Subject: Camera robot for pets at home

Hello,

We supply pet products to a large retail chain that reopens our prices every year. Its customers want to see, hear and play with a cat or dog while they are out. We need a rolling pet camera robot: a small white ball with a dark face that hides the electronics, driven from a phone. We expect 60,000 a year. It must leave the works at no more than €48, without the dock.

It has to pass under furniture with 100 mm of room, measure no more than 110 mm in plan and weigh at most 350 g. It should reach 0.8 m/s, turn on the spot and cross rug edges of 4 mm. When a dog knocks it over, it must right itself. It must not drive off a stair, and should survive a 0.5 m fall on to a hard floor.

Power comes from one 3.7 V lithium-ion cell. At an average of 3.5 W it must run for 2 hours. Our dock exists already: 5 V, 2 A, with an infrared beacon and two sprung contacts 6.2 mm apart. They stand 9 mm above the surface under the robot and press down to 5 mm. The dock stops the robot within 3 mm fore and aft and 1.5 mm sideways.

We want full HD video by day and night, sound both ways, recording on a microSD card, and a light spot to chase that is eye-safe to laser class 1. Homes are dusty, full of hair and up to 30 °C, but dry. Owners must be able to clear hair from the running gear without tools.

The maker is a plastics moulder with its own electronics line. Its moulds can take two side slides at most, it has no plastic welding, and assembly is by hand at benches.

Regards,
Purchasing, pet products

# The design

**What the floor and the dog ask for**

I design for 310 g, a weight of 3.04 N. With a grip of 1, each track or wheel pair can push with at most half of that, 1.52 N, before it slips. That bounds the drive torque, including a turn on the spot.

A 0.5 m fall that stops within an assumed 2 mm gives 500/2 = 250 g. The 48 g cell then pulls with 0.048 × 9.81 × 250 = 118 N, so it needs its own clamp.

**A ball of 96 mm on two tracks**

The body is a ball of 48 mm radius with its centre 41.5 mm above the floor. Its top is at 89.5 mm.

Four small wheels with only the rear pair driven would be simpler. At a 4 mm rug edge, a free wheel of 9 mm radius needs a push of √(81−25)/5 = 1.5 times its load, or 0.75 of the robot's weight. The rear pair can give 0.5. A track also pulls at the front. The edge meets it at arccos(5/9) = 56°, and a grip of tan 28° = 0.53 is enough.

So each side has a rubber track, 9 mm wide, round two wheels 36 mm apart. Thirteen cogs on each wheel mesh with 31 ribs inside the band, so traction doesn't hang on tension. A stretch of 2.5% replaces a tensioner.

**Getting back on its feet**

The cell and motors alone leave the centre of mass too close to the ball's centre. Four steel plates lie between the drives, 11.5 to 19.5 mm above the floor. Each is about 850 mm² × 2 mm × 7.85 g/cm³ = 13 g. They bring the centre of mass to an estimated 8 mm below the ball's centre.

One 8 mm plate would weigh the same, but 2.3 mm screw holes can't sensibly be punched through it. They can in 2 mm sheet.

Upside down, the robot lies on a long, nearly level crown and would hardly pitch over. The crown is round about the fore-and-aft axis, however, so it rolls off sideways. The tracks' outer edges lie 46.6 mm from that axis, inside the ball's 48 mm, and don't stop the roll.

**Five to one, inside the wheel**

A push at the limit of grip takes 1.52 N × 8.25 mm = 12.5 mN m at the drive wheel. A 20 mm brushless motor of 2,000 rpm/V gives 4.8 mN m per ampere. Direct drive would take 2.6 A, against its 1 A limit.

A 12-tooth pinion drives a 38-tooth idler and a 17-tooth layshaft gear. An 11-tooth pinion on that shaft then drives a 39-tooth ring inside the wheel. The ratio is 17/12 × 39/11 = 5.02. At 1 A and 85% efficiency the wheel gets 20 mN m.

At a track speed of 1 m/s the motor turns at about 5,800 rpm. The required 0.8 m/s takes 4,650 rpm, or 2.3 V of back-EMF. That leaves about 1 V for losses from a cell down at 3.3 V.

The ring's teeth carry 20/5.85 = 3.4 N over 2.0 mm of face. With a form factor of 0.45, that is 3.4/(2.0 × 0.3 × 0.45) = 13 MPa, which is comfortable for acetal.

Two flanged 2 × 5 mm ball bearings carry the layshaft. The wheels run directly on hardened 2 mm pins: at peak torque, gear and band press with about 8 N, which over 2 × 7.2 mm is 0.6 MPa. The price aim decides this, because eight more ball bearings would bring little at that load.

The first gears run in a closed case. A shield and a spigot with a 0.3 mm greased gap close the wheel's drum against hair. A side plate holds the pins' outer ends, and the soft band peels off through the 1.6 mm gap above it.

**One standard cell, low across the body**

Two hours at 3.5 W take 7 Wh. A 2.5 Ah cell holds 9.25 Wh, enough for 2.6 hours on paper. A flat pouch would suit the deck, but the price aim favours a standard 18650. With its protection it is 68 mm long, so it lies across the ball just above the deck, ahead of the motors. An arch with three screws holds it, and the board above takes none of its weight.

**A skin that leaves its moulds**

The dark face has to be a piece of its own, so the ball has a white lower shell, a dark visor and a white cap. The seam climbs toward the back. Drawn straight up, the shell's rear rim would close in by about 3 mm over the core. I lean the mould axis 15° forward, and the seam then stays near the equator.

The visor is polycarbonate that passes infrared, so the night lamps and all but one of the dock receivers need no holes. The cap snaps on with four hooks. Each bends 0.45 mm over 7.5 mm at 1.3 mm thickness, a strain of 1.5 × 1.3 × 0.45/7.5² = 1.6%. Two slides form all four barbs, which is the maker's limit.

**Moulds, dies and bar**

At 60,000 a year, shells, chassis, frames, gears and wheels are injection moulded. Shells and chassis are PC-ABS for toughness; the drive frames are glass-filled nylon, to keep the gear centres. Weights, heat spreader and charging pads are stamped. The tracks are pressed in rubber. The small layshaft with its pinion is turned and hobbed from brass, as one piece. The gear cover is alike on both faces, so one mould serves both sides.

**Seeing walls, stairs and the dock**

A bought 1080p camera with a 118° lens looks 12.5° upward. Foam and a black baffle keep the night lamps out of it. A distance sensor below it looks level through a thinned place in the visor. Two receivers in front and four at the main board's rim find the dock's beacon.

Three sensors look down, one in front and one on each flank. The front one sees the floor 43.6 mm ahead of the middle, which is 25.6 mm ahead of the front wheels' contact. Braking is limited by nosing over, at 18/33.5 = 0.54 g. From 0.35 m/s the robot needs 12 mm to brake, plus 12 mm for one reading at an assumed 30 a second. That fits; top speed doesn't. If the edge runs at 46°, the flank sensor sees it no sooner, and the lead over the nearer front wheel is only 43.6 − 18 − 18.1 × tan 46° = 6.9 mm. From 0.15 m/s, braking and one reading would take 2.1 + 5 = 7.1 mm; from 0.1 m/s they take 1 + 3.3 = 4.3 mm. Backwards, a rear sensor placed like the front one would leave 43.6 − 18 − 18.1 × tan 50.5° = 3.6 mm at worst, since the flank sensors sit ahead of the middle. From 0.05 m/s the robot needs 1.9 mm. That is enough for backing off the dock, where 150 mm would take 150/50 = 3 s, so a fourth sensor is needed there. Its place in the shell is still to be worked out. Without it, the motion controller allows reverse in two cases only. After a stop at an edge the robot at once backs by no more than it has just driven forwards, over floor that has carried it. Off the dock it backs 150 mm, and the instructions ask for 0.5 m of level floor there. Otherwise it turns on the spot, which a round body can do even against a wall.

These leads count from the middle of each sensor's 18° field. If the whole field must clear the edge first, about 3 mm of each slanting lead is lost. Then 0.1 m/s forwards and 0.05 m/s backwards are too fast, and the sensors must look further out or the speeds come down. How much of the field must clear is to be measured before release.

**Leads and building order**

No cable crosses a moving joint. The main board's sockets are all on top, so its leads go in after it is screwed down. The dock's 5 V lead has a six-way plug, which the five-way sensor sockets don't take.

Each drive is built and tried as a unit, then screwed under the chassis with weights and contacts. The lower shell follows, then cell, drive board, carrier with camera, main board, visor, cap and bottom cover. All 44 screws are 2 mm, and nothing is welded. For service, the cap is prised off and the bottom cover unscrewed.

**Check against the brief**

- Size: met, 96 × 96 × 89.5 mm against 110 mm in plan and 100 mm of room.
- Mass: met by estimate, 310 g against 350 g.
- Speed of 0.8 m/s: missed while the stair limit below holds; the drive itself is to be tested on a nearly flat cell. The band is cured as an oval and resists turning slightly, by an estimated 1.4 mN m.
- Turning on the spot: met for a grip of 1, at most 13.9 mN m with the band's resistance against 20.
- Rug edges of 4 mm: to be tested. The shell's lowest edge, beside the tracks, is only 3.5 mm up. The tracks lift it on a straight crossing, but it may scrape in a turn. If it catches, the shell's opening must be widened there, which raises its edge.
- Self-righting: to be tested, above all upside down on soft carpet.
- Stairs: missed at full speed, and in reverse off a dock that stands too near a stair. Forwards, edge stops should hold up to about 0.35 m/s straight on and 0.1 m/s at a slant, so the motion controller holds all driving, from the phone too, to 0.1 m/s; edge stops, and backing away from them, are to be tested at a stair. I ask the buyer whether that will do, or whether to work out sensors that see an edge further ahead. No sensor looks down behind the rear wheels, so at the dock only the instructions guard against a stair. A fourth one must do so, with reverse off the dock held to 0.05 m/s, which adds cost; the model still lacks it.
- Fall of 0.5 m: to be tested.
- Two hours from one 3.7 V cell at 3.5 W: met by the cell's charge, 2.6 hours calculated, but in a 30 °C room the heat limit below may cut them short.
- Dock: position of the contacts met. The pads lie 8.2 mm up, 6.2 mm apart, and cover the stopping errors: they reach 2.3 mm sideways and 4.5 mm fore and aft of their middles, against 1.5 and 3 mm. The charger takes 1.6 A of the dock's 2 A. The pads press the contacts in by only 0.8 mm, so the contact force is to be tested, as are finding the beacon and driving off, when the edge of the cover's opening must press the contacts down again. That edge stands upright and reaches 2.9 mm below the pads, so it could catch the contacts; it needs a ramp, which isn't in the model yet.
- Video by day and night, sound and card: provided; picture and sound to be tested. The processor's pinout must be settled before the main board is ordered.
- Light spot: the bought module is laser class 1 at 3 V. The 3.3 V rail would be 10% above that, so a 3 V regulator on the drive board must feed it; as designed, the laser still hangs on the rail. Class 1 is to be tested on the finished robot; how bright the spot is through the dark visor is to be tested.
- Rooms at 30 °C: driving to be tested, since 3.5 W could bring the inside to 60 °C, the cell's likely limit; charging in full while streaming is probably missed. The ball has no vent. The motion controller reads the cell's thermistor and stops driving and streaming below the cell maker's limit, which may cut the two hours short in such rooms. A path that leads the processor's heat straight to the skin is therefore to be worked out. Charging while streaming, about 2.2 W through 0.029 m², at 8 W/m²K inside and again outside, adds some 19 K. At 49 °C the controller slows the charger down or makes it wait.
- Dust and hair: to be tested. The band comes off without tools, but the wheels stay on, so clearing hair from their pins by hand is missed. The side plates must come off by hand with pins and wheels on them, outward until clear of the pinion and then down, for which the chassis' skirt and the shell's edge now leave too little room. How to make that room is still to be worked out. The model has neither such plates, nor the fourth drop sensor, nor sensors that see a stair from further off; the plates, the fourth sensor, the laser's regulator, the ramp for the dock's contacts, the heat path and the buyer's answer on stairs hold up its release.
- Maker's limits: met, with two slides at most and no welding; screws, press fits, glue and a snap-on cap suit hand assembly at benches.
- €48: not costed; parts, moulds and labour must be priced before release. The standard cell, plain wheel pins, shared gear cover and single screw diameter serve it.

design.py (build123d, millimetres) builds the pieces and their assembly, and ends with product, the parts list, where each made piece names the folder of its shop programs. Its other words: bodies: what moves as one, the first standing still; joins: how the copies of a body hold; joints: a tree, each at 0 in the pose drawn; couples: gears, screws, belts and cables; rolls: how it runs on the floor; cables: drawn only; order: each copy with the way it comes from, and how far; show: about six seconds of the product at work; along: threaded on before the wire is fixed; yearly: how many are made in a year; spec: the ratings, loads, sizes and flows of such a product; drives: what moves each axis; tolerances: datums, sizes and fits that matter, by piece. Part 1 of 3:

FILE: design.py
"""Rolling pet camera robot: a self-righting ball on two rubber tracks. The camera looks along -y; the robot's left is +x."""

import math
from functools import cache

from build123d import *


SIDES = (1, -1)  # left, right
DRAFT = 1
ROOT_R = 0.7  # half a wall: where walls, ribs and bosses of chassis, drive frames and cap meet

# ---- Ball
BALL_R, BALL_Z, WALL = 48, 41.5, 1.8
ROOM_R = BALL_R - WALL
SHELL_TILT = 15  # shell and visor leave their moulds, and go together, along an axis that leans forward
CAP_TILT = 35  # the cap's axis leans back into the tail
FACE_TILT = 12.5  # the camera looks up by this much
LOWER_SEAM = ((-51, 23), (-46.6, 29.2), (-41, 34.7), (-36, 37.8), (-30, 40.3), (-24, 41.9), (-16, 43.4), (0, 45.1), (16, 47.1), (24, 48.9), (30, 51.2), (36, 54.2), (44.5, 59.4), (51, 63.5))  # y, z
UPPER_SEAM = ((-51, 69), (-36, 72.8), (-27, 73.9), (-16, 72.4), (-4, 69.4), (8, 66.6), (20, 65.6), (32, 67.1), (38.7, 69.9), (51, 76.5))
LAP, LAP_WALL, LAP_PLAY = 1.6, 1.1, 0.3  # the visor's skirt inside the lower shell
FLANGE, LIP = 1.6, 0.9  # the visor's top flange, and its lip inside the cap
FLANGE_EDGE = ((0, -29), (14, -27), (21.4, -24.5), (21.4, -20.3), (23.6, -20.3), (23.6, -5.5), (31.4, -2.4), (31.4, 4.1), (33.6, 4.1), (33.6, 13), (25.5, 14.5), (25.5, 24), (16, 31), (0, 33.5))  # with a stop ahead of each hook
FLANGE_Z = 70
CROWN_DROP, TAIL_R = 2.4, 0.5  # the crown sinks by this much from the top to 50 behind it; the tail's edge is rounded
TAIL_THIN_Z = 86  # the hollow face's wall thins toward the tail's edge, where the fillet inside would make a lump
WAIST = ((62, 43.5, 43.0), (66, 41.3, 40.9), (70, 40.3, 39.2), (74, 40.1, 38.7), (78, 41.0, 39.5), (82, 42.6, 41.1), (86, 44.8, 43.1), (90, 47.3, 45.4))  # z, half width, rear
HOOKS = ((23.5, -18, 72.8), (33.5, 8, 66.6))  # outer face, and where each crosses the seam
HOOK_W, HOOK_T, HOOK_L, BARB, CATCH_T = 5, 1.3, 7.5, 0.55, 1.4
BARB_RAMP, HOOK_PLAY = 30, 0.1  # the barbs hold on a ramp, so that the cap can be prised off
MIC_Y, MIC_HOLE, MIC_Z = 4.8, 1, 87.1

# ---- Belly
BAY_FRONT, BAY_SIDE = 34.7, ((23.2, 29.9), (27.3, 20), (28.7, 0))  # the opening for tracks and bottom cover
BAY_LIP_R = 0.5  # its lip is rounded all round
BELLY_Z, BELLY_R, COVER_WALL, COVER_X = 5.3, 142, 1.4, 12.6
OVER_COVER_R = BELLY_R - COVER_WALL - 0.15
COVER_SCREWS_Y = (24.6, -22.8)  # unequal, so that the cover can be screwed on one way round only
COVER_SEAT_Z, COVER_TOP_Z, INSERT_BOSS_D = 9.3, 10.5, 6
PORT_Y, PORT_W, PORT_L = 8, 13.4, 17.5  # opening for the dock's contacts
RESET_AT, RESET_HOLE = (-8.4, -3), 1.4
RECESSES = ((0, -36.9, 11.7, 11.5, 1.2), (34.5, -3, 9, 2.5, 11.3), (-34.5, -3, 9, 2.5, 11.3))  # x, y and z of the middle, and the size in x and y
RECESS_H, RECESS_R = 3.4, 1.6
SENSOR_L, SENSOR_W, SENSOR_H = 4.4, 2.4, 1  # time-of-flight sensor VL53L4CX: from 10 mm, with a field of 18 degrees
DROP_SENSORS = ((0, -37, 14.2, 0, 25), (34.5, -3.4, 11.5, 90, 20), (-34.5, -3.4, 11.5, -90, 20))  # x, y and z of the face, turn, and how far it looks outward
LEDGE_Z = 12  # the front sensor's seat overhangs the bottom cover from here up
GRILLE_Z = 39.7
GRILLE = ((2.8, 0.9), (4.1, 1), (5, 1), (5.8, 1), (6.6, 1), (7.7, 1.1), (8.5, 1.1))  # rings of nine holes: radius, hole
SPEAKER_D, SPEAKER_H, SPEAKER_Y, SPEAKER_Z = 20, 4.5, 44.5, 38.9
SLOT_W, SLOT_Z, SLOT_H = 12, 59.1, 1.6

# ---- Face: u to the left, v up, n along the camera's axis from the ball's centre
BEZEL_D, BEZEL_BACK_N = 13.8, 44.5
GATE_TAB_W, GATE_TAB_V, GATE_TAB_T = 3, -8.6, 0.85  # a tab of the bezel's flange carries its gate out past the light seal
GLASS_D, GLASS_T, GLASS_N = 10, 0.7, 46.5
PATCH_V, PATCH_D = 13.6, 9.6
HEART = ((15.9, 2.2), (12.7, 5), (10.7, 9.9), (11.9, 12.8), (14.5, 13.9), (16.4, 12.3), (18, 13.7), (20.5, 12.1), (21.4, 9.2), (19.5, 4.8))
HEART_PEAKS = ((13.1, 9.4), (14.4, 10.8), (18.2, 9.8), (16, 6.2), (18.2, 5.9))
HEART_FACETS = ((1, 2, 10), (2, 3, 10), (3, 11, 10), (3, 4, 11), (4, 5, 11), (5, 12, 11), (5, 6, 12), (6, 7, 12), (7, 8, 12), (8, 14, 12), (8, 9, 14), (9, 0, 14), (0, 13, 14), (0, 1, 13), (1, 10, 13), (10, 11, 13), (11, 12, 13), (12, 14, 13))
HEART_LAMP, NIGHT_LAMPS = (15.8, 9.6), ((11.5, -6), (-11.5, -6))
FRONT_RECEIVERS = ((0, PATCH_V), (-14.5, 8.8))  # for the dock's beacon: one looks dead ahead through the patch, one wide
AHEAD_DIP, AHEAD_GAP, AHEAD_WALL = 5, 0.7, 1.1  # the obstacle sensor lies this many degrees under the ball's middle, behind a thinned place of the visor
AHEAD_R = BALL_R - AHEAD_WALL - AHEAD_GAP
MOUNT_W, BOOT_T, BOOT_HOLE, BOOT_HOLES = 16.8, 1.9, 1.8, 3  # its mount, and the rubber boot that parts its emitter from its receiver
PANE_RIM, PANE_T, GLUE = 1, 1, 0.05
PLATE_N, PLATE_T, CAMERA_N, LENS_N, LENS_D, FACE_N, FACE_T, BAFFLE_T = 28, 1.6, 33, 45, 9, 36, 1, 1.2
SEAL_D, SEAL_BORE, SEAL_T, SEAL_N = 15.5, 9.4, 3, 42.5  # foam round the lens, squeezed by a third between baffle and bezel
CAMERA_SCREWS, FACE_SCREWS = ((8.5, 0), (-8.5, 0)), ((16.5, -2.5), (-16.5, -2.5))
LASER_AT, LASER_DIP, LASER_D, LASER_L = (0, -26, 35.5), 8, 6, 11  # shines through the visor, 3 above its lower edge

# ---- Tracks and wheels
TRACK_IN, TRACK_W, TRACK_R, TRACK_CROWN = 13.6, 9, 9, 0.8
TRACK_TIGHT, TRACK_SHORT = 0.1, 0.6  # as moulded, the band is this much inside the rims, and so much shorter at each end: 2.5% of stretch, 0.8 N at 55 Shore A
AXLE_Y, AXLE_D, AXLE_L, AXLE_X = 18, 2, 12, 12.9  # each wheel has a pin of its own, held at both ends
AXLE_Z = TRACK_R
NECK_Z, SADDLE_W = AXLE_Z - 1.5, 6.8  # the pins' bosses are flat underneath, where the bottom cover's saddles lie
RIM_R, RIM_T, HUB_D, HUB_START, HUB_L, WEB_T = 7.5, 1.6, 4.8, 2.05, 9.25, 1.4
PITCH_R = (RIM_R + TRACK_R) / 2  # the track runs with its middle layer
COGS, TRACK_COGS, COG_W, COG_H, CHANNEL_W = 13, 31, 4.2, 0.55, 4.8  # the wheels' cogs, at a pitch of 4, drive ribs across a channel in the track
RUNNING, PRESS, PIN_PRESS, SNUG, LEAD_IN = 0.2, 0.04, 0.02, 0.05, 0.3

# ---- Gear train, 5 to 1: motor pinion, idler gear and layshaft gear in a case; the pinion shaft and a ring gear inside the drive wheel
MODULE, RING_MODULE, SHIFT, BACKLASH = 0.4, 0.3, 0.3, 0.05
Z_PINION, Z_IDLER, Z_LAY, Z_SHAFT, Z_WHEEL = 12, 38, 17, 11, 39
LAY_Y, LAY_Z = AXLE_Y, AXLE_Z + RING_MODULE * (Z_WHEEL - Z_SHAFT) / 2  # over the axle: neither the track's pull nor a landing presses the teeth together
IDLER_ANGLE, IDLER_REACH = 132, MODULE * (Z_LAY + Z_IDLER) / 2  # seen from the layshaft
MOTOR_Y = LAY_Y + IDLER_REACH * math.cos(math.radians(IDLER_ANGLE))
IDLER_Z = LAY_Z + IDLER_REACH * math.sin(math.radians(IDLER_ANGLE))
MOTOR_Z = IDLER_Z + MODULE * (Z_IDLER + Z_PINION) / 2
GEAR_X, GEAR_W, LAY_W, PINION_X, PINION_W = 8.4, 1.9, 1.75, 7.95, 2.6
SHIELD_R, SHIELD_T, SPIGOT_R, SEAL_GAP = 7.1, 0.7, 6.15, 0.3  # a shield and a spigot of the frame close the drive wheel's drum with a greased labyrinth
THRUST_D, END_PLAY = 4.2, 0.15  # the idler gear runs between its hub and a boss of the frame; the play at each end of a gear or wheel
SPIGOT_X = TRACK_IN + HUB_START - END_PLAY
SHAFT_D, SHAFT_X, SHAFT_FLAT, SHAFT_HOLE = 2, (6, 15.7, 17.8), 0.3, 3  # the pinion shaft's inner end, shoulder and outer end
PIN_X, PIN_L = 12, 6  # the idler gear's pin is pressed to the floor of its hole
BEARING_D, BEARING_W, BEARING_FLANGE_D, BEARING_FLANGE_W = 5, 2.3, 6.1, 0.6  # flanged, shielded ball bearing F682ZZ
GATE_SINK, GATE_ROOM = 0.4, 0.5  # the gates of layshaft gear and drive wheel lie in pockets, in faces that run this far clear
LAY_GATE, WHEEL_GATE = -2, -6.9
SEAT_L = BEARING_W - BEARING_FLANGE_W + 0.1
MOTOR_D, MOTOR_FOOT, MOTOR_L, MOTOR_PILOT, MOTOR_BOLTS = 20, 4.5, 14, 6.2, 12
LID_X, CASE_X, FRAME_X, FRAME_T, SIDE_T = 6.3, 7.5, 11.2, 1.4, 1.9
SIDE_X = TRACK_IN + HUB_L + END_PLAY
CASE_RIM, HOOD_R, HOOD_T, DOWEL_D, DOWEL_PLAY = 1.1, 11.5, 1.3, 1.6, 0.15
SIDE_SCREWS, SIDE_CUP, SIDE_CAP, SIDE_GAP = ((5.5, 11.5), (-5.5, 11.5)), 1.4, 0.95, 1.6  # y, z: inside the track's loop; the track is peeled off through the gap over the side plate
SKIRT, SKIRT_T = ((FRAME_X, 33.5), (19, 31.8), (24.9, 29.2), (27.2, 21.5)), 1.35  # the chassis walls each track's bay in, down to the shell
FRAME_OUT = FRAME_X + FRAME_T
COLLAR_D, COLLAR_X = 2.6, FRAME_X - BEARING_FLANGE_W + BEARING_W + END_PLAY  # the frame's bearing locates the pinion shaft, between this collar and the gear's hub

# ---- Chassis, carrier and boards
PILOT, CLEAR, BOSS_D, HEAD_ROOM, HEAD_H = 1.6, 2.3, 4.4, 4.4, 1.6  # for 2 mm thread-forming screws
DECK_Z, DECK_T, DECK_R, DECK_Y = 20.6, 1.6, 39, (-31, 32)
DECK_TOP = DECK_Z + DECK_T
RIB_Y, RIB_H = (-20.5, 22.8), 6
LUG_Z, LUG_T = 19.7, 2
both = lambda *spots: tuple((s * x, *rest) for x, *rest in spots for s in SIDES)
SHELL_SCREWS = both((31.3, -20), (31.3, 15))
FRAME_SCREWS, FRAME_DOWELS = both((15.5, -27.2), (15.5, 27.2)), both((19.6, -27.2), (19.6, 27.2))
POSTS, BOARD_DOWELS = both((24, -24.5), (24, 25.5)), both((20.2, -23.3))
CELL_Y, CELL_D, CELL_L = -11, 18.6, 68  # an 18650 cell with its protection circuit and sleeve
CELL_Z = DECK_TOP + CELL_D / 2
CLAMP_L, CLAMP_T, CLAMP_R, CLAMP_LUG, CLAMP_TOP = 30, 1.2, 7, 2.2, CELL_Z + CELL_D / 2 + 0.6  # the foam under its top is squeezed from 1 to 0.6
CLAMP_SCREWS = (*both((12, CELL_Y - 12.8)), (0, CELL_Y + 12.8))
WEIGHT_Z, WEIGHT_T, WEIGHTS = 11.5, 2, 4  # a stack that is 0.5 too thick still clears the contact board's parts and the cover
WEIGHT_W, WEIGHT_Y, WEIGHT_WAIST, WAIST_Y = 21.4, (-28.5, 31), 11, (1, 24)
WEIGHT_TOP = WEIGHT_Z + WEIGHTS * WEIGHT_T
WEIGHT_SCREWS = ((6.8, -22.8), (-6.8, 27.4))
DOCK_Z, DOCK_T, DOCK_SCREW, DOCK_REST, DOCK_PLUG = 8.7, 0.8, (0, -7.5), (0, 10.7), (0, -1.5)
DOCK_WAY = 9  # through weights and deck, for the dock lead's JST SH plug of six ways, which no sensor's socket takes
PAD_X, PAD_Y, PAD_W, PAD_L, PAD_T = 3.1, 11.5, 4.6, 9, 0.5
DRIVE_Z, BOARD_T, DRIVE_X, DRIVE_Y = 43.6, 1.2, 27.5, (-27.5, 29)
DRIVE_TOP = DRIVE_Z + BOARD_T
RAIL_Z, RAIL_T = 50, 1.6
EAR_X, EAR_Y, EAR_Z, EAR_T = 18.3, -25.3, 53.6, 2.7  # where the camera bracket is screwed to the carrier
TAB_X, TAB_W, TAB_L = 12.5, 3, 3.7  # two tabs of the carrier locate the bracket
MAIN_Z, MAIN_X, MAIN_Y = 57.8, 23.5, (-21, 40)
MAIN_TOP = MAIN_Z + BOARD_T
MAIN_SCREWS = both((12.5, -17.5), (10.2, 28.8))
RECEIVERS = tuple((s * x, y, s * turn) for x, y, turn in ((20.9, -14.9, 90), (15.1, 33.9, 145)) for s in SIDES)  # turned from straight ahead; the rear pair's fields overlap astern
SHADE_W, SHADE_Y, SHADE_H, SHADE_T = 7.2, (-2.4, 2), 3.4, 1.1  # the room in a receiver's shade, and its wall
CHIP_Y, CHIP, CHIP_H, SPREADER_Z, SPREADER_T = 3, 10, 0.9, 61.1, 1
SPREADER_SCREWS = both((27.5, CHIP_Y))
VISOR_SCREWS, VISOR_LUG = both((27, -9.5, 68.7), (29.5, 18.5, 63.5)), 1.7
SOCKET_Y, CARD_Y = 32.5, 36.3
SHELF_W, SHELF_Y, SHELF_Z = 9, (40.4, 42.6), MAIN_TOP + 0.4  # leads the card from its opening into the socket
DROP_T, DROP_X = 0.8, 7.2
PLUG_Z = DRIVE_TOP + 1.5
MOTOR_PLUG_X, CELL_PLUG_Y, LASER_PLUG_Y, SIDE_PLUG_Y, FRONT_PLUG_Y, AHEAD_PLUG_Y = 13, -7.5, -17.3, 5, -7.3, -16.3  # on the drive board
LINK_PLUGS, DROP_LEAD_Y = ((5.9, 16.8), (22.2, 17.8)), 2.7  # the flat cable's mouths on the drive and the main board; the lead's pads on a sensor's board
FACE_PLUG, PLUG_H = (-9.2, 12.3), 6.3  # on the face board's back, behind the bracket's window; an upright JST SH socket with its plug
FACE_SOCKET, SPEAKER_PLUG, MIC_PLUG, ANTENNA_PLUG = (-11.5, -9.8), (-17.5, 23.5), (14.4, -9.3), (-17, 16)  # all on top of the main board

CENTRE = Vector(0, 0, BALL_Z)
leaning = lambda angle: Plane(CENTRE, x_dir=(1, 0, 0), z_dir=(0, -math.sin(math.radians(angle)), math.cos(math.radians(angle))))
SHELL, CAP, FACE, FRONT = leaning(SHELL_TILT), leaning(-CAP_TILT), leaning(90 - FACE_TILT), leaning(90 + SHELL_TILT)
AHEAD = Plane(leaning(90 + AHEAD_DIP).offset(AHEAD_R).origin, x_dir=(1, 0, 0), z_dir=(0, -1, 0))  # the obstacle sensor's face: it looks level, so that the floor's echo hides no wall
DROP_SEATS = [Plane(Pos(x, y, z) * Rot(0, 0, turn) * Rot(-tilt, 0, 0) * Pos(0, 0, SENSOR_H)) for x, y, z, turn, tilt in DROP_SENSORS]
AHEAD_SEAT = Plane(AHEAD.offset(-SENSOR_H).origin, x_dir=(-1, 0, 0), z_dir=-AHEAD.z_dir)
UP, DOWN = Vector(0, 0, 1), Vector(0, 0, -1)
LASER_WAY = Vector(0, -math.cos(math.radians(LASER_DIP)), -math.sin(math.radians(LASER_DIP)))


# ---------------------------------------------------------------- Forms that several pieces share
def ball(radius):
    return Solid.make_sphere(radius).moved(Location(CENTRE))


def rod(at, way, d, length):
    """A cylinder from a point along a direction."""
    return Solid.make_cylinder(d / 2, length, Plane(at, z_dir=way))


def boss(tip, way, d, length, draft=DRAFT):
    """A drafted round boss, d across at its tip, that widens along way to its root; a negative draft gives a cored hole."""
    return Solid.make_cone(d / 2, d / 2 + length * math.tan(math.radians(draft)), length, Plane(tip, z_dir=way))


def pilot(mouth, way, depth, d=PILOT):
    """The cored hole for a thread-forming screw or an insert."""
    return boss(mouth, way, d + 0.04, depth, -0.6)


def seat_hole(mouth, way, d, depth, lead_in=LEAD_IN):
    """A close hole with a chamfer at its mouth."""
    return rod(mouth, way, d, depth) + Solid.make_cone(d / 2 + lead_in, d / 2, lead_in, Plane(mouth, z_dir=way))


def dowel(root, way, length):
    """A moulded peg with a chamfered tip."""
    peg = rod(root, way, DOWEL_D, length)
    return peg.chamfer(LEAD_IN, None, peg.edges().sort_by(Axis(root, way))[-1:])


def rooted(form, ground):
    """Walls, ribs or bosses that stand on a plane, with a fillet all round their roots."""
    with BuildPart() as part:
        with BuildSketch(ground) as plate:
            Rectangle(200, 200)
        extrude(amount=-1)
        add(form)
        fillet([edge for root in part.faces().filter_by(ground).sort_by_distance(ground.from_local_coords((99, 0, 1)))[0].inner_wires() for edge in root.edges()], ROOT_R)
        extrude(plate.sketch, amount=-1, mode=Mode.SUBTRACT)
    return part.part


def dowel_hole(slot=0.0, turn=0.0, play=DOWEL_PLAY):
    """Of two dowels, one stands in a round hole, and the other in a short slot that points to it."""
    with BuildSketch() as hole:
        if slot:
            SlotCenterToCenter(slot, DOWEL_D + play, rotation=turn)
        else:
            Circle((DOWEL_D + play) / 2)
    return hole.sketch


def on_face(u, v, n):
    return FACE.from_local_coords((u, v, n))


def mirrored(half):
    """A closed outline from its left half, which begins and ends on the centre line or beside it."""
    return [*half, *((-x, y) for x, y in reversed(half) if x)]


@cache
def under(seam):
    """All that lies under a seam."""
    with BuildPart() as form:
        with BuildSketch(Plane.YZ):
            with BuildLine():
                Spline(*seam)
                Polyline(seam[-1], (seam[-1][0], -20), (seam[0][0], -20), seam[0])
            make_face()
        extrude(amount=60, both=True)
    return form.part


def dome(radius, flare):
    """A bowl about the shell's axis: a half ball below, and a wall that opens (or closes) by flare degrees above."""
    with BuildPart() as form:
        with BuildSketch(Plane(CENTRE, x_dir=(1, 0, 0), z_dir=-SHELL.y_dir)):
            with BuildLine():
                CenterArc((0, 0), radius, -90, 90)
                Polyline((radius, 0), (radius + 50 * math.tan(math.radians(flare)), 50), (0, 50), (0, -radius))
            make_face()
        revolve(axis=Axis(CENTRE, SHELL.z_dir))
    return form.part


def bay(play=0.0):
    """The plan of the opening in the belly."""
    side = [(x - play, y - play * bool(y)) for x, y in BAY_SIDE]
    side += [(x, -y) for x, y in side[-2::-1]]
    with BuildSketch() as plan:
        with BuildLine():
            for s in SIDES:
                ThreePointArc((-side[0][0], s * side[0][1]), (0, s * (BAY_FRONT - play)), (side[0][0], s * side[0][1]))
                Spline(*((s * x, y) for x, y in side))
        make_face()
        fillet(plan.vertices(), 4)
    return plan.sketch


def belly(lift):
    """All that lies above the belly's arc."""
    return rod((-30, 0, BELLY_Z + BELLY_R), (1, 0, 0), 2 * (BELLY_R - lift), 60)


def chin():
    """What the belly's arc cuts off the ball before and behind the opening."""
    with BuildPart() as form:
        with Locations(*((0, s * BAY_FRONT, 6) for s in SIDES)):
            Box(40, 10, 12)
        add(belly(0), mode=Mode.SUBTRACT)
    return form.part


def teeth(count, shift, module=MODULE, ring=False):
    """The outline of an involute spur gear with a tooth on +x; or of the room in a ring gear, with a gap there."""
    pitch, angle = module * count / 2, math.radians(20)
    above, below, thinner = (1.2, 0.8, -BACKLASH) if ring else (1, 1.25, BACKLASH)
    base, tip, root = pitch * math.cos(angle), pitch + module * (above + shift), pitch - module * (below - shift)
    inv = lambda a: math.tan(a) - a
    half = lambda r: (module * (math.pi / 2 + 2 * shift * math.tan(angle)) - thinner) / (2 * pitch) + inv(angle) - inv(math.acos(min(base / r, 1)))
    at = lambda r, a: (r * math.cos(a), r * math.sin(a))
    radii = (root, (max(root, base) + tip) / 2, tip)
    with BuildSketch() as outline:
        with BuildLine():
            for k in range(count):
                a, step = k * math.tau / count, math.tau / count
                ThreePointArc(*(at(r, a - half(r)) for r in radii))
                Line(at(tip, a - half(tip)), at(tip, a + half(tip)))
                ThreePointArc(*(at(r, a + half(r)) for r in radii[::-1]))
                Line(at(root, a + half(root)), at(root, a + step - half(root)))
        make_face()
    return outline.sketch


def case(grow):
    """The outline round the three gears of a case, in y and z."""
    gears = [(Vector(y, z), MODULE * (count / 2 + 1 + shift) + 0.35 + grow) for y, z, count, shift in ((LAY_Y, LAY_Z, Z_LAY, SHIFT), (MOTOR_Y, IDLER_Z, Z_IDLER, -SHIFT), (MOTOR_Y, MOTOR_Z, Z_PINION, SHIFT))]
    tour = [gears[k] for k in (0, 1, 2, 1)]
    legs = list(zip(tour, tour[1:] + tour[:1]))
    normals = [math.degrees(math.atan2((b - a).Y, (b - a).X) - math.acos((ra - rb) / (b - a).length)) for (a, ra), (b, rb) in legs]
    at = lambda centre, radius, angle: centre + Vector(radius, 0).rotate(Axis.Z, angle)
    with BuildSketch() as outline:
        with BuildLine():
            for (gear, following), before, normal in zip(legs, normals[-1:] + normals, normals):
                CenterArc(*gear, before, (normal - before) % 360)
                Line(at(*gear, normal), at(*following, normal))
        make_face()
    return outline.sketch


def over_cover():
    """In y and z: all that clears the bottom cover."""
    with BuildSketch() as room:
        with Locations((0, BELLY_Z + BELLY_R)):
            Circle(OVER_COVER_R)
    return room.sketch


def skirt_plan(grow):
    """The plan of the room that the chassis' skirt closes in."""
    with BuildSketch() as plan:
        Polygon(*mirrored([*((x, -y) for x, y in SKIRT), *SKIRT[::-1]]), align=None)
        if grow:
            offset(amount=grow, kind=Kind.INTERSECTION)
    return plan.sketch


MOTOR_SCREWS = tuple((MOTOR_Y + s * MOTOR_BOLTS / 2, MOTOR_Z) for s in SIDES)
CASE_DOWELS = tuple((LAY_Y + p.X, LAY_Z + p.Y) for s in SIDES for p in [Vector(2.7, s * 5).rotate(Axis.Z, IDLER_ANGLE)])  # in the nooks on both sides of the layshaft
AXLES = ((AXLE_Y, AXLE_Z), (-AXLE_Y, AXLE_Z))


# ---------------------------------------------------------------- The skin
def well(recess, seat, wall=0.0):
    """The room from a recess up to its sensor, whose front leans with the shell's axis; with a wall, the hood round it."""
    x, y, z, width, length = recess
    lean, draft = math.tan(math.radians(SHELL_TILT)), math.tan(math.radians(0.7))
    with BuildPart() as form:
        for level in (z - 3 * bool(wall), seat):
            rise, drop = level - z, seat - level
            front, back, half = y - length / 2 - rise * (lean + draft), y + length / 2, width / 2 + rise * draft
            if wall:
                front, back, half = front - wall - 2 * drop * draft, back + wall + drop * (lean + draft), half + wall + 2 * drop * draft
            with BuildSketch(Plane.XY.offset(level)):
                with Locations((x, (front + back) / 2)):
                    RectangleRounded(2 * half, back - front, 0.2 + wall)
        loft(ruled=True)
    return form.part


def sensor_pocket(seat):
    """The room that a sensor and its board need, open along the shell's axis."""
    pull = seat.to_local_coords(seat.origin + SHELL.z_dir)
    depth = SENSOR_H + 0.1
    shift = pull * (depth / pull.Z)
    with BuildPart() as form:
        for level, lean, spread in ((-depth, Vector(), 0.3), (0, shift, 0.4)):
            with BuildSketch(seat.offset(level)):
                with Locations((lean.X / 2, lean.Y / 2)):
                    Rectangle(SENSOR_L + spread + abs(lean.X), SENSOR_W + spread + abs(lean.Y))
        loft(ruled=True)
        for rise, play in ((0, 0.2), (6, 0.8)):
            with BuildSketch(Plane(seat.origin + SHELL.z_dir * rise, seat.x_dir, seat.z_dir)):
                Polygon(*(corner[:2] for corner in DROP_OUTLINE), align=None)
                offset(amount=play, kind=Kind.INTERSECTION)
        loft(ruled=True)
    return form.part


def make_lower_shell():
    with BuildPart() as room:
        add(dome(ROOM_R, DRAFT))
        split(bisect_by=Plane.XZ.offset(-SPEAKER_Y), keep=Keep.TOP)  # a flat seat for the speaker
    with BuildPart() as inside:
        for x, y in SHELL_SCREWS:
            add(boss((x, y, LUG_Z), -SHELL.z_dir, BOSS_D, 14))
        for recess, seat in zip(RECESSES, DROP_SEATS):
            add(well(recess, seat.origin.Z + 2, 1.8).split(seat, Keep.BOTTOM))
        for s in SIDES:  # two ribs carry the speaker
            with BuildSketch(Plane.XZ.offset(3 - SPEAKER_Y)):
                Polygon((s * 4.4, SPEAKER_Z - 7), (s * 5.65, SPEAKER_Z - 7), (s * 5.8, 19), (s * 4.25, 19), align=None)
                with Locations((0, SPEAKER_Z)):
                    Circle(SPEAKER_D / 2 + 0.05, mode=Mode.SUBTRACT)
            extrude(amount=4, dir=(0, 1, 0))
        add(ball(BALL_R - 0.7), mode=Mode.INTERSECT)
    with BuildPart() as shell:
        add(ball(BALL_R))
        add(under(LOWER_SEAM), mode=Mode.INTERSECT)
        add(room.part, mode=Mode.SUBTRACT)
        extrude(bay(), amount=DECK_Z, both=True, mode=Mode.SUBTRACT)
        lip = shell.edges(Select.LAST).filter_by_position(Axis.Z, 0, DECK_Z).filter_by(GeomType.CIRCLE, reverse=True)
        fillet(lip.filter_by(lambda edge: abs(edge @ 0.5 - CENTRE) > BALL_R - 0.01), BAY_LIP_R)
        add(inside.part)
        extrude(bay(), amount=LEDGE_Z, both=True, mode=Mode.SUBTRACT)
        add(chin(), mode=Mode.SUBTRACT)
        for recess, seat in zip(RECESSES, DROP_SEATS):
            add([well(recess, seat.origin.Z + 2), sensor_pocket(seat)], mode=Mode.SUBTRACT)
        for x, y, z, width, length in RECESSES:
            outward = Vector(math.copysign(1, x), 0, 0) if x else Vector(0, -1, 0)
            with BuildSketch(Plane((x, y, z), x_dir=UP.cross(outward), z_dir=outward).offset(0.05 - min(width, length) / 2)):
                RectangleRounded(max(width, length) - 0.3, RECESS_H, RECESS_R)
            extrude(amount=6, mode=Mode.SUBTRACT)
        for x, y in SHELL_SCREWS:
            add(pilot((x, y, LUG_Z), -SHELL.z_dir, 7.2), mode=Mode.SUBTRACT)
        with BuildSketch(Plane((0, BALL_R - 0.4, GRILLE_Z), x_dir=(1, 0, 0), z_dir=FRONT.z_dir).offset(-3)):
            for k, (radius, hole) in enumerate(GRILLE):
                with PolarLocations(radius, 9, start_angle=90 + 20 * (k % 2)):
                    Circle(hole / 2)
        extrude(amount=9.5, mode=Mode.SUBTRACT)
        add(card_slot(), mode=Mode.SUBTRACT)
    return shell.part


def card_slot():
    """The opening for the memory card, with a scoop for a fingernail."""
    with BuildPart() as form:
        with Locations((0, 43, SLOT_Z + SLOT_H / 2)):
            Box(SLOT_W, 10, SLOT_H)
        with Locations((0, 46.9, SLOT_Z + 1.6)):
            Sphere(4.2, rotation=(0, 90, 0))
    return form.part


def flange_opening():
    with BuildPart() as form:
        with BuildSketch(Plane.XY.offset(FLANGE_Z)):
            Polygon(*mirrored(FLANGE_EDGE), align=None)
        extrude(amount=10, dir=SHELL.z_dir, both=True)
    return form.part


def hook_plane(y, z):
    """Along the cap's axis, where a hook crosses the seam."""
    return Plane((0, y, z), x_dir=(1, 0, 0), z_dir=-CAP.y_dir)


def heart_corners(spots, radius):
    """Points of the face on a ball, in the frame of the heart's window."""
    return [FRONT.to_local_coords(on_face(u, v, math.sqrt(radius**2 - u * u - v * v))) for u, v in spots]


def heart_outline(grow=0.0):
    with BuildSketch() as outline:
        Polygon(*((p.X, p.Y) for p in heart_corners(HEART[::-1], BALL_R)), align=None)
        if grow:
            offset(amount=grow, kind=Kind.INTERSECTION)
    return outline.sketch


def sensor_groove(grow=0.0):
    """Thins the visor before the obstacle sensor, and lets it down past the sensor."""
    radius, low, high = BALL_R - AHEAD_WALL + grow, math.radians(SHELL_TILT - AHEAD_DIP - 3), math.radians(SHELL_TILT - AHEAD_DIP + 9)
    at = lambda angle: (radius * math.cos(angle), radius * math.sin(angle))
    with BuildPart() as form:
        with BuildSketch(Plane(CENTRE, x_dir=(1, 0, 0), z_dir=-SHELL.y_dir)):
            with BuildLine():
                pane = ThreePointArc(at(low), at((low + high) / 2), at(high))
                Polyline(pane @ 1, (40, at(high)[1] + grow), (40, -5), (at(low)[0] + 0.15, -5), pane @ 0)
            make_face()
        revolve(axis=Axis(CENTRE, SHELL.z_dir))
        with BuildSketch(SHELL.offset(-6)):
            with Locations((0, -BALL_R)):
                Rectangle(MOUNT_W + 1.6 + 2 * grow, 20)
        extrude(amount=25, taper=DRAFT, mode=Mode.INTERSECT)
    return form.part


def make_visor():
    with BuildPart() as room:
        add(ball(ROOM_R))
        add(boss(CENTRE - SHELL.z_dir * 3, SHELL.z_dir, 2 * (ROOM_R - LAP_PLAY - LAP_WALL), 50, -DRAFT), mode=Mode.INTERSECT)
        add(under(UPPER_SEAM).moved(Location(DOWN * FLANGE)), mode=Mode.INTERSECT)
    with BuildPart() as lap:
        add(rod(CENTRE - SHELL.z_dir * 2.5, SHELL.z_dir, 2 * (ROOM_R - LAP_PLAY), 12))
        add(under(LOWER_SEAM).moved(Location(-SHELL.z_dir * LAP)), mode=Mode.SUBTRACT)
    with BuildPart() as lip:
        add(ball(ROOM_R - 0.2))
        add(under(UPPER_SEAM).moved(Location(UP * LIP)), mode=Mode.INTERSECT)
        add(under(UPPER_SEAM).moved(Location(DOWN * FLANGE / 2)), mode=Mode.SUBTRACT)
        Box(100, 52, 200, mode=Mode.SUBTRACT)
    with BuildPart() as catches:  # walls under the flange, on whose lower edges the cap's hooks catch
        for x, y, z in both(*HOOKS):
            edge = Vector(x + math.copysign(HOOK_PLAY, x), y, z) - CAP.z_dir * HOOK_L
            for rise, spread in ((0, 0), (9, 0.12)):
                with BuildSketch(Plane(edge + SHELL.z_dir * rise + Vector(math.copysign((CATCH_T + spread) / 2, x), 0, 0), x_dir=(1, 0, 0), z_dir=CAP.z_dir)):
                    Rectangle(CATCH_T + spread, HOOK_W + 1 + 8 * spread)
            loft(ruled=True)
        add(under(UPPER_SEAM).moved(Location(DOWN * FLANGE / 2)), mode=Mode.INTERSECT)
        add(ball(BALL_R - WALL / 2), mode=Mode.INTERSECT)
    with BuildPart() as visor:
        add(ball(BALL_R))
        add(under(UPPER_SEAM), mode=Mode.INTERSECT)
        add(under(LOWER_SEAM), mode=Mode.SUBTRACT)
        add([lap.part, lip.part])
        add([room.part, flange_opening()], mode=Mode.SUBTRACT)
        add(sensor_groove(), mode=Mode.SUBTRACT)
        for x, y, z in both(*HOOKS):  # each stop lies along its hook, so that the cap can leave along its own axis only
            with BuildSketch(Plane((x, y, z), x_dir=(1, 0, 0), z_dir=CAP.z_dir)):
                with Locations((math.copysign(1, x) * (HOOK_PLAY - 1.5), 0)):
                    Rectangle(3, HOOK_W + 2 * HOOK_PLAY)
            extrude(amount=5, both=True, mode=Mode.SUBTRACT)
        add(catches.part)
        for x, y, z in VISOR_SCREWS:  # level seats in the sloping flange
            add(boss((x, y, z), UP, BOSS_D + 0.4, 1.4, 25))
            add(boss((x, y, z + VISOR_LUG), UP, HEAD_ROOM, 1.6, 20), mode=Mode.SUBTRACT)
            add(rod(Vector(x, y, z + VISOR_LUG / 2) - SHELL.z_dir * 3, SHELL.z_dir, CLEAR + 0.4, 6), mode=Mode.SUBTRACT)
        for v, d in ((0, BEZEL_D), (PATCH_V, PATCH_D)):
            add(rod(on_face(0, v, 38), FACE.z_dir, d + 2 * GLUE, 12), mode=Mode.SUBTRACT)
        with BuildSketch(FRONT.offset(22)):
            add(heart_outline(GLUE))  # the heart shines through a window of its own
        extrude(amount=22, mode=Mode.SUBTRACT)
        add(card_slot(), mode=Mode.SUBTRACT)
        with Locations((0, 43, SLOT_Z + 0.5)):
            Box(SLOT_W, 10, 6, align=(Align.CENTER, Align.CENTER, Align.MAX), mode=Mode.SUBTRACT)
    return visor.part


def cap_form(wall):
    """The cap as a solid, less its wall: the ball runs on into the crown, and a hollow waist cuts the tail."""
    radius = BALL_R - wall
    with BuildPart() as waist:
        for z, half, rear in WAIST:
            inset = wall * (1.1 if z < TAIL_THIN_Z else 0.8)
            with BuildSketch(Plane.XY.offset(z)):
                Ellipse(half - inset, rear - inset, rotation=0)
        loft()
    with BuildPart() as form:
        with BuildSketch(Plane.XY.offset(BALL_Z)):
            with BuildLine():
                front = CenterArc((0, 0), radius, -90, 90)
                crown = TangentArc(front @ 1, (radius - CROWN_DROP, 50), tangent=(0, 1))
                Polyline(crown @ 1, (0, 50), front @ 0)
            make_face()
        revolve(axis=Axis(CENTRE, (0, 1, 0)))
        add(under(UPPER_SEAM).moved(Location(DOWN * wall / 4)), mode=Mode.SUBTRACT)
        add(waist.part, mode=Mode.INTERSECT)
    return form.part


def hook_piece(y, z, section, width):
    """A section of a hook, drawn out to a width that tapers along the cap's axis."""
    with BuildPart() as form:
        with BuildSketch(hook_plane(y, z)):
            Polygon(*section, align=None)
        extrude(amount=width, both=True)
        with BuildSketch(Plane((0, y, z), x_dir=CAP.y_dir, z_dir=(1, 0, 0))):
            Polygon(*mirrored([(width / 2 - 0.15, -10), (width / 2 + 0.22, 15)]), align=None)
        extrude(amount=50, both=True, mode=Mode.INTERSECT)
    return form.part


def make_cap():
    root, crest = (-HOOK_L + (HOOK_PLAY - out) * math.tan(math.radians(BARB_RAMP)) for out in (0, BARB))
    hook = [(-HOOK_T, 3), (0, 3), (0, root), (BARB, crest), (BARB, crest - 0.3), (-0.03, crest - 1.8), (0.14 - HOOK_T, crest - 1.8)]
    with BuildPart() as roots:
        for x, y, z in both(*HOOKS):
            s = math.copysign(1, x)
            add(hook_piece(y, z, [(x - s * (HOOK_T + 0.05), -4), (x + s * (BARB + 0.05), -4), (x + s * (BARB + 0.3), 14), (x - s * (HOOK_T + 0.3), 14)], HOOK_W + 0.4))
        add(boss((0, MIC_Y - 1.5, MIC_Z), UP, 6, 1.5, 50))  # a flat seat for the microphone
        add(cap_form(WALL / 2), mode=Mode.INTERSECT)
        add(under(UPPER_SEAM), mode=Mode.SUBTRACT)
    with BuildPart() as room:
        add(cap_form(WALL))
        fillet(room.edges().sort_by(SortBy.LENGTH)[-1], ROOT_R)
    with BuildPart() as cap:
        add(cap_form(0))
        fillet(cap.edges().sort_by(SortBy.LENGTH)[-1], TAIL_R)
        add(room.part, mode=Mode.SUBTRACT)
        add(roots.part)
        for x, y, z in both(*HOOKS):
            s = math.copysign(1, x)
            add(hook_piece(y, z, [(x + s * out, along) for out, along in hook], HOOK_W))
        add(rod(Vector(0, MIC_Y, BALL_Z + BALL_R) - CAP.z_dir * 4, CAP.z_dir, MIC_HOLE, 6), mode=Mode.SUBTRACT)
    return cap.part


def make_bottom_cover():
    with BuildPart() as room:
        add(belly(COVER_WALL))
        add(ball(BALL_R - COVER_WALL), mode=Mode.INTERSECT)
    with BuildPart() as cover:
        extrude(bay(0.2), amount=12, dir=UP)
        Box(2 * COVER_X, 80, 30, mode=Mode.INTERSECT)
        add(belly(0), mode=Mode.INTERSECT)
        add(ball(BALL_R), mode=Mode.INTERSECT)
        add(room.part, mode=Mode.SUBTRACT)
        for x, y in both(*((TRACK_IN - 0.2, y) for y, _ in AXLES)):  # a saddle under each axle's boss
            with BuildSketch(Plane.YZ.offset(x)):
                with Locations((y, NECK_Z - 0.15)):
                    Rectangle(SADDLE_W, 1.25, align=(Align.CENTER, Align.MAX))
            extrude(amount=3, dir=(-math.copysign(1, x), 0, 0))
        with BuildSketch(Plane.XY.offset(DOCK_Z - 0.2)):  # a collar round the front end of the charging opening
            with Locations((0, PORT_Y)):
                RectangleRounded(PORT_W + 2, PORT_L + 2, 6)
            with Locations((0, PORT_Y + 8)):
                Rectangle(20, 22, mode=Mode.SUBTRACT)
        extrude(amount=-2.4)
        with BuildSketch(Plane.XY.offset(4)):
            with Locations((0, PORT_Y)):
                RectangleRounded(PORT_W, PORT_L, 5)
            with Locations(RESET_AT):
                Circle(RESET_HOLE / 2)
        extrude(amount=6, mode=Mode.SUBTRACT)
        for y in COVER_SCREWS_Y:
            add(boss((0, y, COVER_TOP_Z), DOWN, 6.8, 3) & belly(COVER_WALL / 2))
            add(rod((0, y, COVER_SEAT_Z), DOWN, HEAD_ROOM + 0.2, 4), mode=Mode.SUBTRACT)
            add(rod((0, y, 4), UP, CLEAR + 0.1, 8), mode=Mode.SUBTRACT)
    return cover.part


# The pieces of the face are built in the face's frame, and the heart in that of its window.
def make_bezel():
    bore, rim, flange = GLASS_D / 2 + GLUE, BEZEL_D / 2, BEZEL_D / 2 + 0.7
    seat = lambda r: (r, math.sqrt(ROOM_R**2 - r * r))
    with BuildPart() as bezel:
        with BuildSketch(Plane.XZ):
            with BuildLine():
                ring = ThreePointArc((bore, GLASS_N + GLASS_T + 0.1), (rim - 0.8, BALL_R), (rim, BALL_R - 0.4))
                Polyline(ring @ 1, seat(rim), seat(flange), (flange, BEZEL_BACK_N), (bore + 0.4, BEZEL_BACK_N), (bore + 0.4, GLASS_N - 1), (bore - 0.6, GLASS_N - 1), (bore - 0.6, GLASS_N), (bore, GLASS_N), ring @ 0)
            make_face()
        revolve(axis=Axis.Z)
        with BuildSketch(Plane.XY.offset(BEZEL_BACK_N)):
            with Locations((0, GATE_TAB_V)):
                Rectangle(GATE_TAB_W, -GATE_TAB_V - rim, align=(Align.CENTER, Align.MIN))
        extrude(amount=GATE_TAB_T)
    return bezel.part


def pane_rim(outline):
    """The flange by which a pane is bonded to the visor's inside."""
    with BuildPart() as rim:
        extrude(outline, amount=BALL_R, dir=UP)
        Sphere(ROOM_R, rotation=(90, 0, 0), mode=Mode.INTERSECT)
    return rim.part


def make_sensor_window():
    with BuildSketch() as rim:
        with Locations((0, PATCH_V)):
            Circle(PATCH_D / 2 + PANE_RIM)
    with BuildPart() as window:
        add(rod((0, PATCH_V, 38), UP, PATCH_D, 12))
        Sphere(BALL_R, rotation=(90, 0, 0), mode=Mode.INTERSECT)
        add(pane_rim(rim.sketch))
        Sphere(ROOM_R - PANE_T, rotation=(90, 0, 0), mode=Mode.SUBTRACT)
    return window.part


def make_heart_lens():
    corners = heart_corners(HEART, BALL_R) + heart_corners(HEART_PEAKS, BALL_R + 0.25)
    with BuildPart() as heart:
        for facet in HEART_FACETS:
            extrude(Face(Wire.make_polygon([corners[k] for k in facet])), amount=8, dir=DOWN)
        add(pane_rim(heart_outline(PANE_RIM)))
        Sphere(ROOM_R - PANE_T, rotation=(90, 0, 0), mode=Mode.SUBTRACT)
    return heart.part


BAFFLE_TUBES = (((0, 0), LENS_D + 1), (FRONT_RECEIVERS[0], 8.4), (FRONT_RECEIVERS[1], 9.6), (HEART_LAMP, 9.6))


def make_light_baffle():
    """Keeps the lamps' light from the camera and the receivers, and carries the obstacle sensor; the night lamps shine freely through its plate."""
    base = FACE_N + FACE_T
    seat = Plane(FACE.location.inverse() * AHEAD_SEAT.offset(DROP_T).location)
    with BuildPart() as mount:  # two rails, in which the sensor's board lies
        with BuildSketch(Plane.XY.offset(base)):
            with Locations(*both((MOUNT_W / 2 - 1.5, seat.origin.Y + 0.6))):
                Rectangle(3, 8.4)
        extrude(amount=9, taper=0.6)
        split(bisect_by=seat.offset(-DROP_T), keep=Keep.TOP)
        with BuildSketch(seat):
            with Locations((0, 4)):
                Rectangle(2 * DROP_X + 0.2, 12.8)
        extrude(amount=3, dir=UP, mode=Mode.SUBTRACT)
    with BuildPart() as baffle:
        with BuildSketch(Plane.XY.offset(base)):
            add(face_outline())
            with Locations(*NIGHT_LAMPS):
                Circle(2.8, mode=Mode.SUBTRACT)
        extrude(amount=BAFFLE_T)
        for at, d in BAFFLE_TUBES:
            add(boss((*at, base), UP, d + 2.6, 9, -DRAFT))
            add(boss((*at, base), UP, d, 9, -DRAFT), mode=Mode.SUBTRACT)
        Sphere(ROOM_R - PANE_T - 0.3, rotation=(90, 0, 0), mode=Mode.INTERSECT)
        add(rod((0, 0, SEAL_N), UP, SEAL_D + 0.3, 4), mode=Mode.SUBTRACT)
        add(mount.part)
        with Locations(*((*at, FACE_N + FACE_T + BAFFLE_T) for at in FACE_SCREWS)):
            Hole(CLEAR / 2)
    return baffle.part


def make_sensor_boot():
    """Sits on the obstacle sensor, and presses on the visor."""
    with BuildPart() as boot:
        with BuildSketch():
            RectangleRounded(SENSOR_L + 2.2, SENSOR_W + 2, 1)
            with GridLocations(BOOT_HOLES, 0, 2, 1):
                Circle(BOOT_HOLE / 2, mode=Mode.SUBTRACT)
        extrude(amount=BOOT_T)
        Box(SENSOR_L + 0.6, SENSOR_W, 2 * SENSOR_H, mode=Mode.SUBTRACT)
    return boot.part


def make_receiver_shade():
    """Stands over a side-looking receiver, which then sees only what comes through the visor before it, along -y."""
    with BuildPart() as shade:
        for wall, taper, mode in ((SHADE_T, DRAFT, Mode.ADD), (0, DRAFT, Mode.SUBTRACT)):
            with BuildSketch():
                with Locations((0, SHADE_Y[1] + wall)):
                    Rectangle(SHADE_W + 2 * wall, SHADE_Y[1] - SHADE_Y[0] + (wall or 1), align=(Align.CENTER, Align.MAX))
            extrude(amount=SHADE_H + wall, taper=taper, mode=mode)
    return shade.part

# ---------------------------------------------------------------- The drives
def make_left_frame():
    out, inward, reach = Vector(1, 0, 0), Vector(-1, 0, 0), SKIRT[-1][0] - FRAME_OUT
    outside, inside = Plane.YZ.offset(FRAME_OUT), Plane((FRAME_X, 0, 0), z_dir=inward)
    with BuildSketch() as motor_plate:
        with Locations((MOTOR_Y, MOTOR_Z)):
            Circle(MOTOR_D / 2 - 0.5)
            Rectangle(MOTOR_D - 1, MOTOR_Z - DECK_Z + 1, align=(Align.CENTER, Align.MAX))
    with BuildSketch() as wall:
        with Locations((0, DECK_Z)):
            Rectangle(2 * (SKIRT[0][1] - 0.5), DECK_Z, align=(Align.CENTER, Align.MAX))
        fillet(vertices().group_by(Axis.Y)[-1], ROOT_R + 0.3)  # clear of the fillet in the chassis' skirt
        add(case(CASE_RIM))
        add(over_cover(), mode=Mode.INTERSECT)
        add(motor_plate.sketch)
    with BuildPart() as room:  # inside the chassis' skirt, and up through the deck at the motor
        extrude(skirt_plan(-0.2), amount=DECK_Z, dir=UP)
        chamfer(edges().group_by(Axis.Z)[-1], ROOT_R)
        extrude(outside * motor_plate.sketch, amount=2 * ROOT_R)
    with BuildPart() as arch:
        with BuildSketch(outside):
            with Locations((0, AXLE_Z)):
                SlotCenterToCenter(2 * AXLE_Y, 2 * (HOOD_R - HOOD_T))
        extrude(amount=reach + 1, taper=-0.6)
        fillet(edges().group_by(Axis.X)[0], ROOT_R)
    with BuildPart() as hood:  # roofs the track's bay, under the motor
        with BuildSketch(outside):
            with Locations((0, AXLE_Z)):
                SlotCenterToCenter(2 * AXLE_Y, 2 * HOOD_R)
        add(rooted(extrude(amount=reach, taper=0.6, mode=Mode.PRIVATE), outside))
        with BuildSketch(outside):
            with Locations((0, AXLE_Z)):
                Rectangle(AXLE_Y + 5, HOOD_R, align=Align.MIN)
        extrude(amount=reach, taper=0.6)
        for x, y in FRAME_DOWELS[::2]:
            with BuildSketch(outside):
                with Locations((y, DECK_Z - 4)):
                    Rectangle(BOSS_D, 8)
            add(rooted(extrude(amount=x + BOSS_D / 2 - FRAME_OUT, taper=0.6, mode=Mode.PRIVATE), outside))
        add(arch.part, mode=Mode.SUBTRACT)
        split(bisect_by=Plane((FRAME_OUT, 0, AXLE_Z + 1.1), z_dir=(-0.05, 0, 1)), keep=Keep.TOP)
        add(ball(ROOM_R - 0.4), mode=Mode.INTERSECT)
        add(room.part, mode=Mode.INTERSECT)
    with BuildPart() as necks:  # the axles' bosses; the rear one is the lid of the drive wheel's drum
        add(rod((FRAME_OUT, AXLE_Y, AXLE_Z), out, 2 * SHIELD_R, TRACK_IN + SHIELD_T - FRAME_OUT))
        add(rod((FRAME_OUT, AXLE_Y, AXLE_Z), out, 2 * SPIGOT_R, SPIGOT_X - FRAME_OUT))
        add(rod((FRAME_OUT, -AXLE_Y, AXLE_Z), out, HUB_D, SPIGOT_X - FRAME_OUT))
        add(rod((FRAME_OUT, LAY_Y, LAY_Z), out, BEARING_D + 1.8, 0.5))
        for x, top in ((TRACK_IN, NECK_Z), (COVER_X + END_PLAY, DECK_Z)):  # room for the bottom cover and its saddles
            with BuildSketch(Plane.YZ.offset(x)):
                Rectangle(80, 2 * top)
                add(over_cover(), mode=Mode.SUBTRACT)
            extrude(amount=-2, mode=Mode.SUBTRACT)
    with BuildPart() as gear_room:
        with BuildSketch(Plane.YZ.offset(FRAME_X)):
            add(case(0))
        extrude(amount=CASE_X - FRAME_X, taper=-0.6)
        fillet(edges().group_by(Axis.X)[-1], ROOT_R)
    with BuildPart() as rim:
        with BuildSketch(Plane.YZ.offset(FRAME_X)):
            add(case(CASE_RIM))
        extrude(amount=CASE_X - FRAME_X, taper=0.6)
        add([boss((CASE_X, y, z), out, BOSS_D, FRAME_X - CASE_X) for y, z in MOTOR_SCREWS])
        add(rooted(rim.part, inside), mode=Mode.REPLACE)
        extrude(Plane.YZ * wall.sketch, amount=FRAME_OUT, mode=Mode.INTERSECT)
        add(gear_room.part, mode=Mode.SUBTRACT)
        add(boss((FRAME_X, 0, BELLY_Z + BELLY_R), inward, 2 * OVER_COVER_R, FRAME_X - CASE_X, -0.6), mode=Mode.INTERSECT)
        for y, z in CASE_DOWELS:
            add([boss((CASE_X, y, z), out, DOWEL_D + 1.1, FRAME_X - CASE_X), dowel((CASE_X, y, z), inward, CASE_X - LID_X + LEAD_IN)])
    with BuildPart() as posts:  # two posts and a web carry the side plate
        with BuildSketch(outside):
            with Locations((0, SIDE_SCREWS[0][1])):
                Rectangle(2 * SIDE_SCREWS[0][0], 1.4)
        extrude(amount=SIDE_X - SIDE_CUP - 0.5 - FRAME_OUT, taper=0.6)
        add([boss((SIDE_X - SIDE_CUP, y, z), inward, BOSS_D + 0.4, SIDE_X - SIDE_CUP - FRAME_OUT) for y, z in SIDE_SCREWS])
    with BuildPart() as frame:
        extrude(Plane.YZ.offset(FRAME_X) * wall.sketch, amount=FRAME_T)
        add([hood.part, necks.part, rim.part, rooted(posts.part, outside)])
        for y, z in SIDE_SCREWS:
            add(pilot((SIDE_X - SIDE_CUP, y, z), inward, 8), mode=Mode.SUBTRACT)
        thrust = GEAR_X + GEAR_W + END_PLAY
        add(boss((thrust, MOTOR_Y, IDLER_Z), out, THRUST_D, FRAME_X - thrust))
        add(seat_hole((thrust, MOTOR_Y, IDLER_Z), out, AXLE_D - PIN_PRESS, PIN_X - thrust), mode=Mode.SUBTRACT)
        add(seat_hole((FRAME_X, LAY_Y, LAY_Z), out, BEARING_D - PRESS, SEAT_L), mode=Mode.SUBTRACT)
        add(rod((FRAME_X, LAY_Y, LAY_Z), out, SHAFT_HOLE, SPIGOT_X - FRAME_X), mode=Mode.SUBTRACT)
        add(seat_hole((FRAME_OUT, MOTOR_Y, MOTOR_Z), inward, MOTOR_PILOT + SNUG, FRAME_T + ROOT_R), mode=Mode.SUBTRACT)
        for y, z in AXLES:
            add(seat_hole((SPIGOT_X, y, z), inward, AXLE_D - PIN_PRESS, SPIGOT_X - AXLE_X), mode=Mode.SUBTRACT)
        for y, z in MOTOR_SCREWS:
            add(rod((CASE_X, y, z), out, CLEAR, FRAME_OUT - CASE_X), mode=Mode.SUBTRACT)
        for x, y in FRAME_SCREWS[::2]:
            add(pilot((x, y, DECK_Z), DOWN, 5), mode=Mode.SUBTRACT)
        for (x, y), slot in zip(FRAME_DOWELS[::2], (0.4, 0)):
            with BuildSketch(Plane.XY.offset(DECK_Z)):
                with Locations((x, y)):
                    add(dowel_hole(slot, 90))
            extrude(amount=-2.4, mode=Mode.SUBTRACT)
    return frame.part


def make_right_frame():
    with BuildPart() as frame:
        add(make_left_frame())
        mirror(about=Plane.YZ, mode=Mode.REPLACE)
    return frame.part


# Gear cover, side plate, gears and wheels are built along z, which points outward; x is the robot's y.
def make_gear_cover():
    """Pressed on two dowels, which hold its bearing in line with the frame's. Alike on both faces, so that it serves left and right."""
    thickness = CASE_X - LID_X
    with BuildPart() as cover:
        with BuildSketch():
            add(case(CASE_RIM))
            add(over_cover(), mode=Mode.INTERSECT)
            with Locations(*MOTOR_SCREWS):
                Circle(BOSS_D / 2 + 0.1)
                Circle(CLEAR / 2, mode=Mode.SUBTRACT)
            with Locations((MOTOR_Y, IDLER_Z)):
                Circle((AXLE_D + 2 * SNUG) / 2, mode=Mode.SUBTRACT)
            for at, slot in zip(CASE_DOWELS, (0, 0.2)):
                with Locations(at):
                    add(dowel_hole(slot, IDLER_ANGLE + 90, -PIN_PRESS), mode=Mode.SUBTRACT)
        extrude(amount=thickness)
        for z, way in ((0, UP), (thickness, DOWN)):
            add(seat_hole((LAY_Y, LAY_Z, z), way, BEARING_D - PRESS, thickness, 0.2), mode=Mode.SUBTRACT)
    return cover.part


def make_side_plate():
    """Holds the axles' outer ends, and the wheels on them; in a hard landing its top edge meets the hood."""
    low, high = AXLE_Z - 2.3, AXLE_Z + HOOD_R - HOOD_T - SIDE_GAP
    with BuildPart() as plate:
        with BuildSketch():
            with Locations((0, (low + high) / 2)):
                Rectangle(2 * AXLE_Y + 7, high - low)
            fillet(vertices().group_by(Axis.Y)[-1], 5)
            fillet(vertices().group_by(Axis.Y)[0], 2)
        extrude(amount=SIDE_T)
        for y, z in SIDE_SCREWS:  # the screws' heads lie sunk, out of the track's way
            add(boss((y, z, -SIDE_CUP), UP, HEAD_ROOM + 2.2, SIDE_CUP))
            add(rod((y, z, SIDE_T), DOWN, HEAD_ROOM, HEAD_H + 0.1), mode=Mode.SUBTRACT)
            add(rod((y, z, -SIDE_CUP), UP, CLEAR, SIDE_CUP + SIDE_T), mode=Mode.SUBTRACT)
        for y, z in AXLES:  # blind holes shut the pins in
            add(boss((y, z, SIDE_T + SIDE_CAP), DOWN, AXLE_D + 1.8, SIDE_CAP, 15))
            add(seat_hole((y, z, 0), UP, AXLE_D + 2 * SNUG, AXLE_X + AXLE_L + END_PLAY - SIDE_X), mode=Mode.SUBTRACT)
    return plate.part


def wheel(inner_side):
    """A wheel with its cogs, hub and hollow outer face; inner_side is the rest of its section, from the hub to the rim's inner end."""
    mid, bore, hollow, floor = TRACK_W / 2, (AXLE_D + RUNNING) / 2, RIM_R - RIM_T, max(z for _, z in inner_side) + WEB_T
    with BuildPart() as form:
        with BuildSketch(Plane.XZ):
            Polygon((RIM_R - 0.04, inner_side[-1][1]), (RIM_R, mid), (RIM_R - 0.04, TRACK_W), (hollow, TRACK_W), (hollow - 0.15, floor), (HUB_D / 2 + 0.1, floor), (HUB_D / 2, HUB_L),
                    (bore + LEAD_IN, HUB_L), (bore, HUB_L - LEAD_IN), (bore, HUB_START + LEAD_IN), (bore + LEAD_IN, HUB_START), *inner_side, align=None)
        revolve(axis=Axis.Z)
        with BuildSketch(Plane.XY.offset(mid)):
            with PolarLocations(RIM_R, COGS):
                Polygon(*((x, s * y) for s in SIDES for x, y in ((COG_H - 0.05, 0.85), (-0.4, 1.25))[::s]), align=None)
        extrude(amount=COG_W / 2, both=True)
    return form.part


def make_idler_wheel():
    web, hollow = (TRACK_W - WEB_T) / 2, RIM_R - RIM_T
    with BuildPart() as idler:
        add(wheel([(HUB_D / 2, HUB_START), (HUB_D / 2 + 0.1, web), (hollow - 0.15, web), (hollow, 0)]))
    return idler.part


def make_drive_wheel():
    """A drum with the ring gear inside; its mouth runs round the frame's spigot."""
    web, hub, mouth, start = TRACK_W / 2, 1.9, SPIGOT_R + SEAL_GAP, SPIGOT_X + SEAL_GAP - TRACK_IN
    with BuildPart() as drum:
        add(wheel([(hub, HUB_START), (hub, web), (mouth, web), (mouth, SHIELD_T + GATE_ROOM)]))
        with BuildSketch(Plane.XY.offset(start)):
            Circle(mouth + 0.2)
            add(teeth(Z_WHEEL, SHIFT, RING_MODULE, ring=True), mode=Mode.SUBTRACT)
        extrude(amount=web - start)
        add(boss((WHEEL_GATE, 0, SHIELD_T + GATE_ROOM + GATE_SINK), DOWN, 1.6, GATE_SINK, 10), mode=Mode.SUBTRACT)  # the gate lies sunk in the rim's inner end, clear of track and shield
    return drum.part
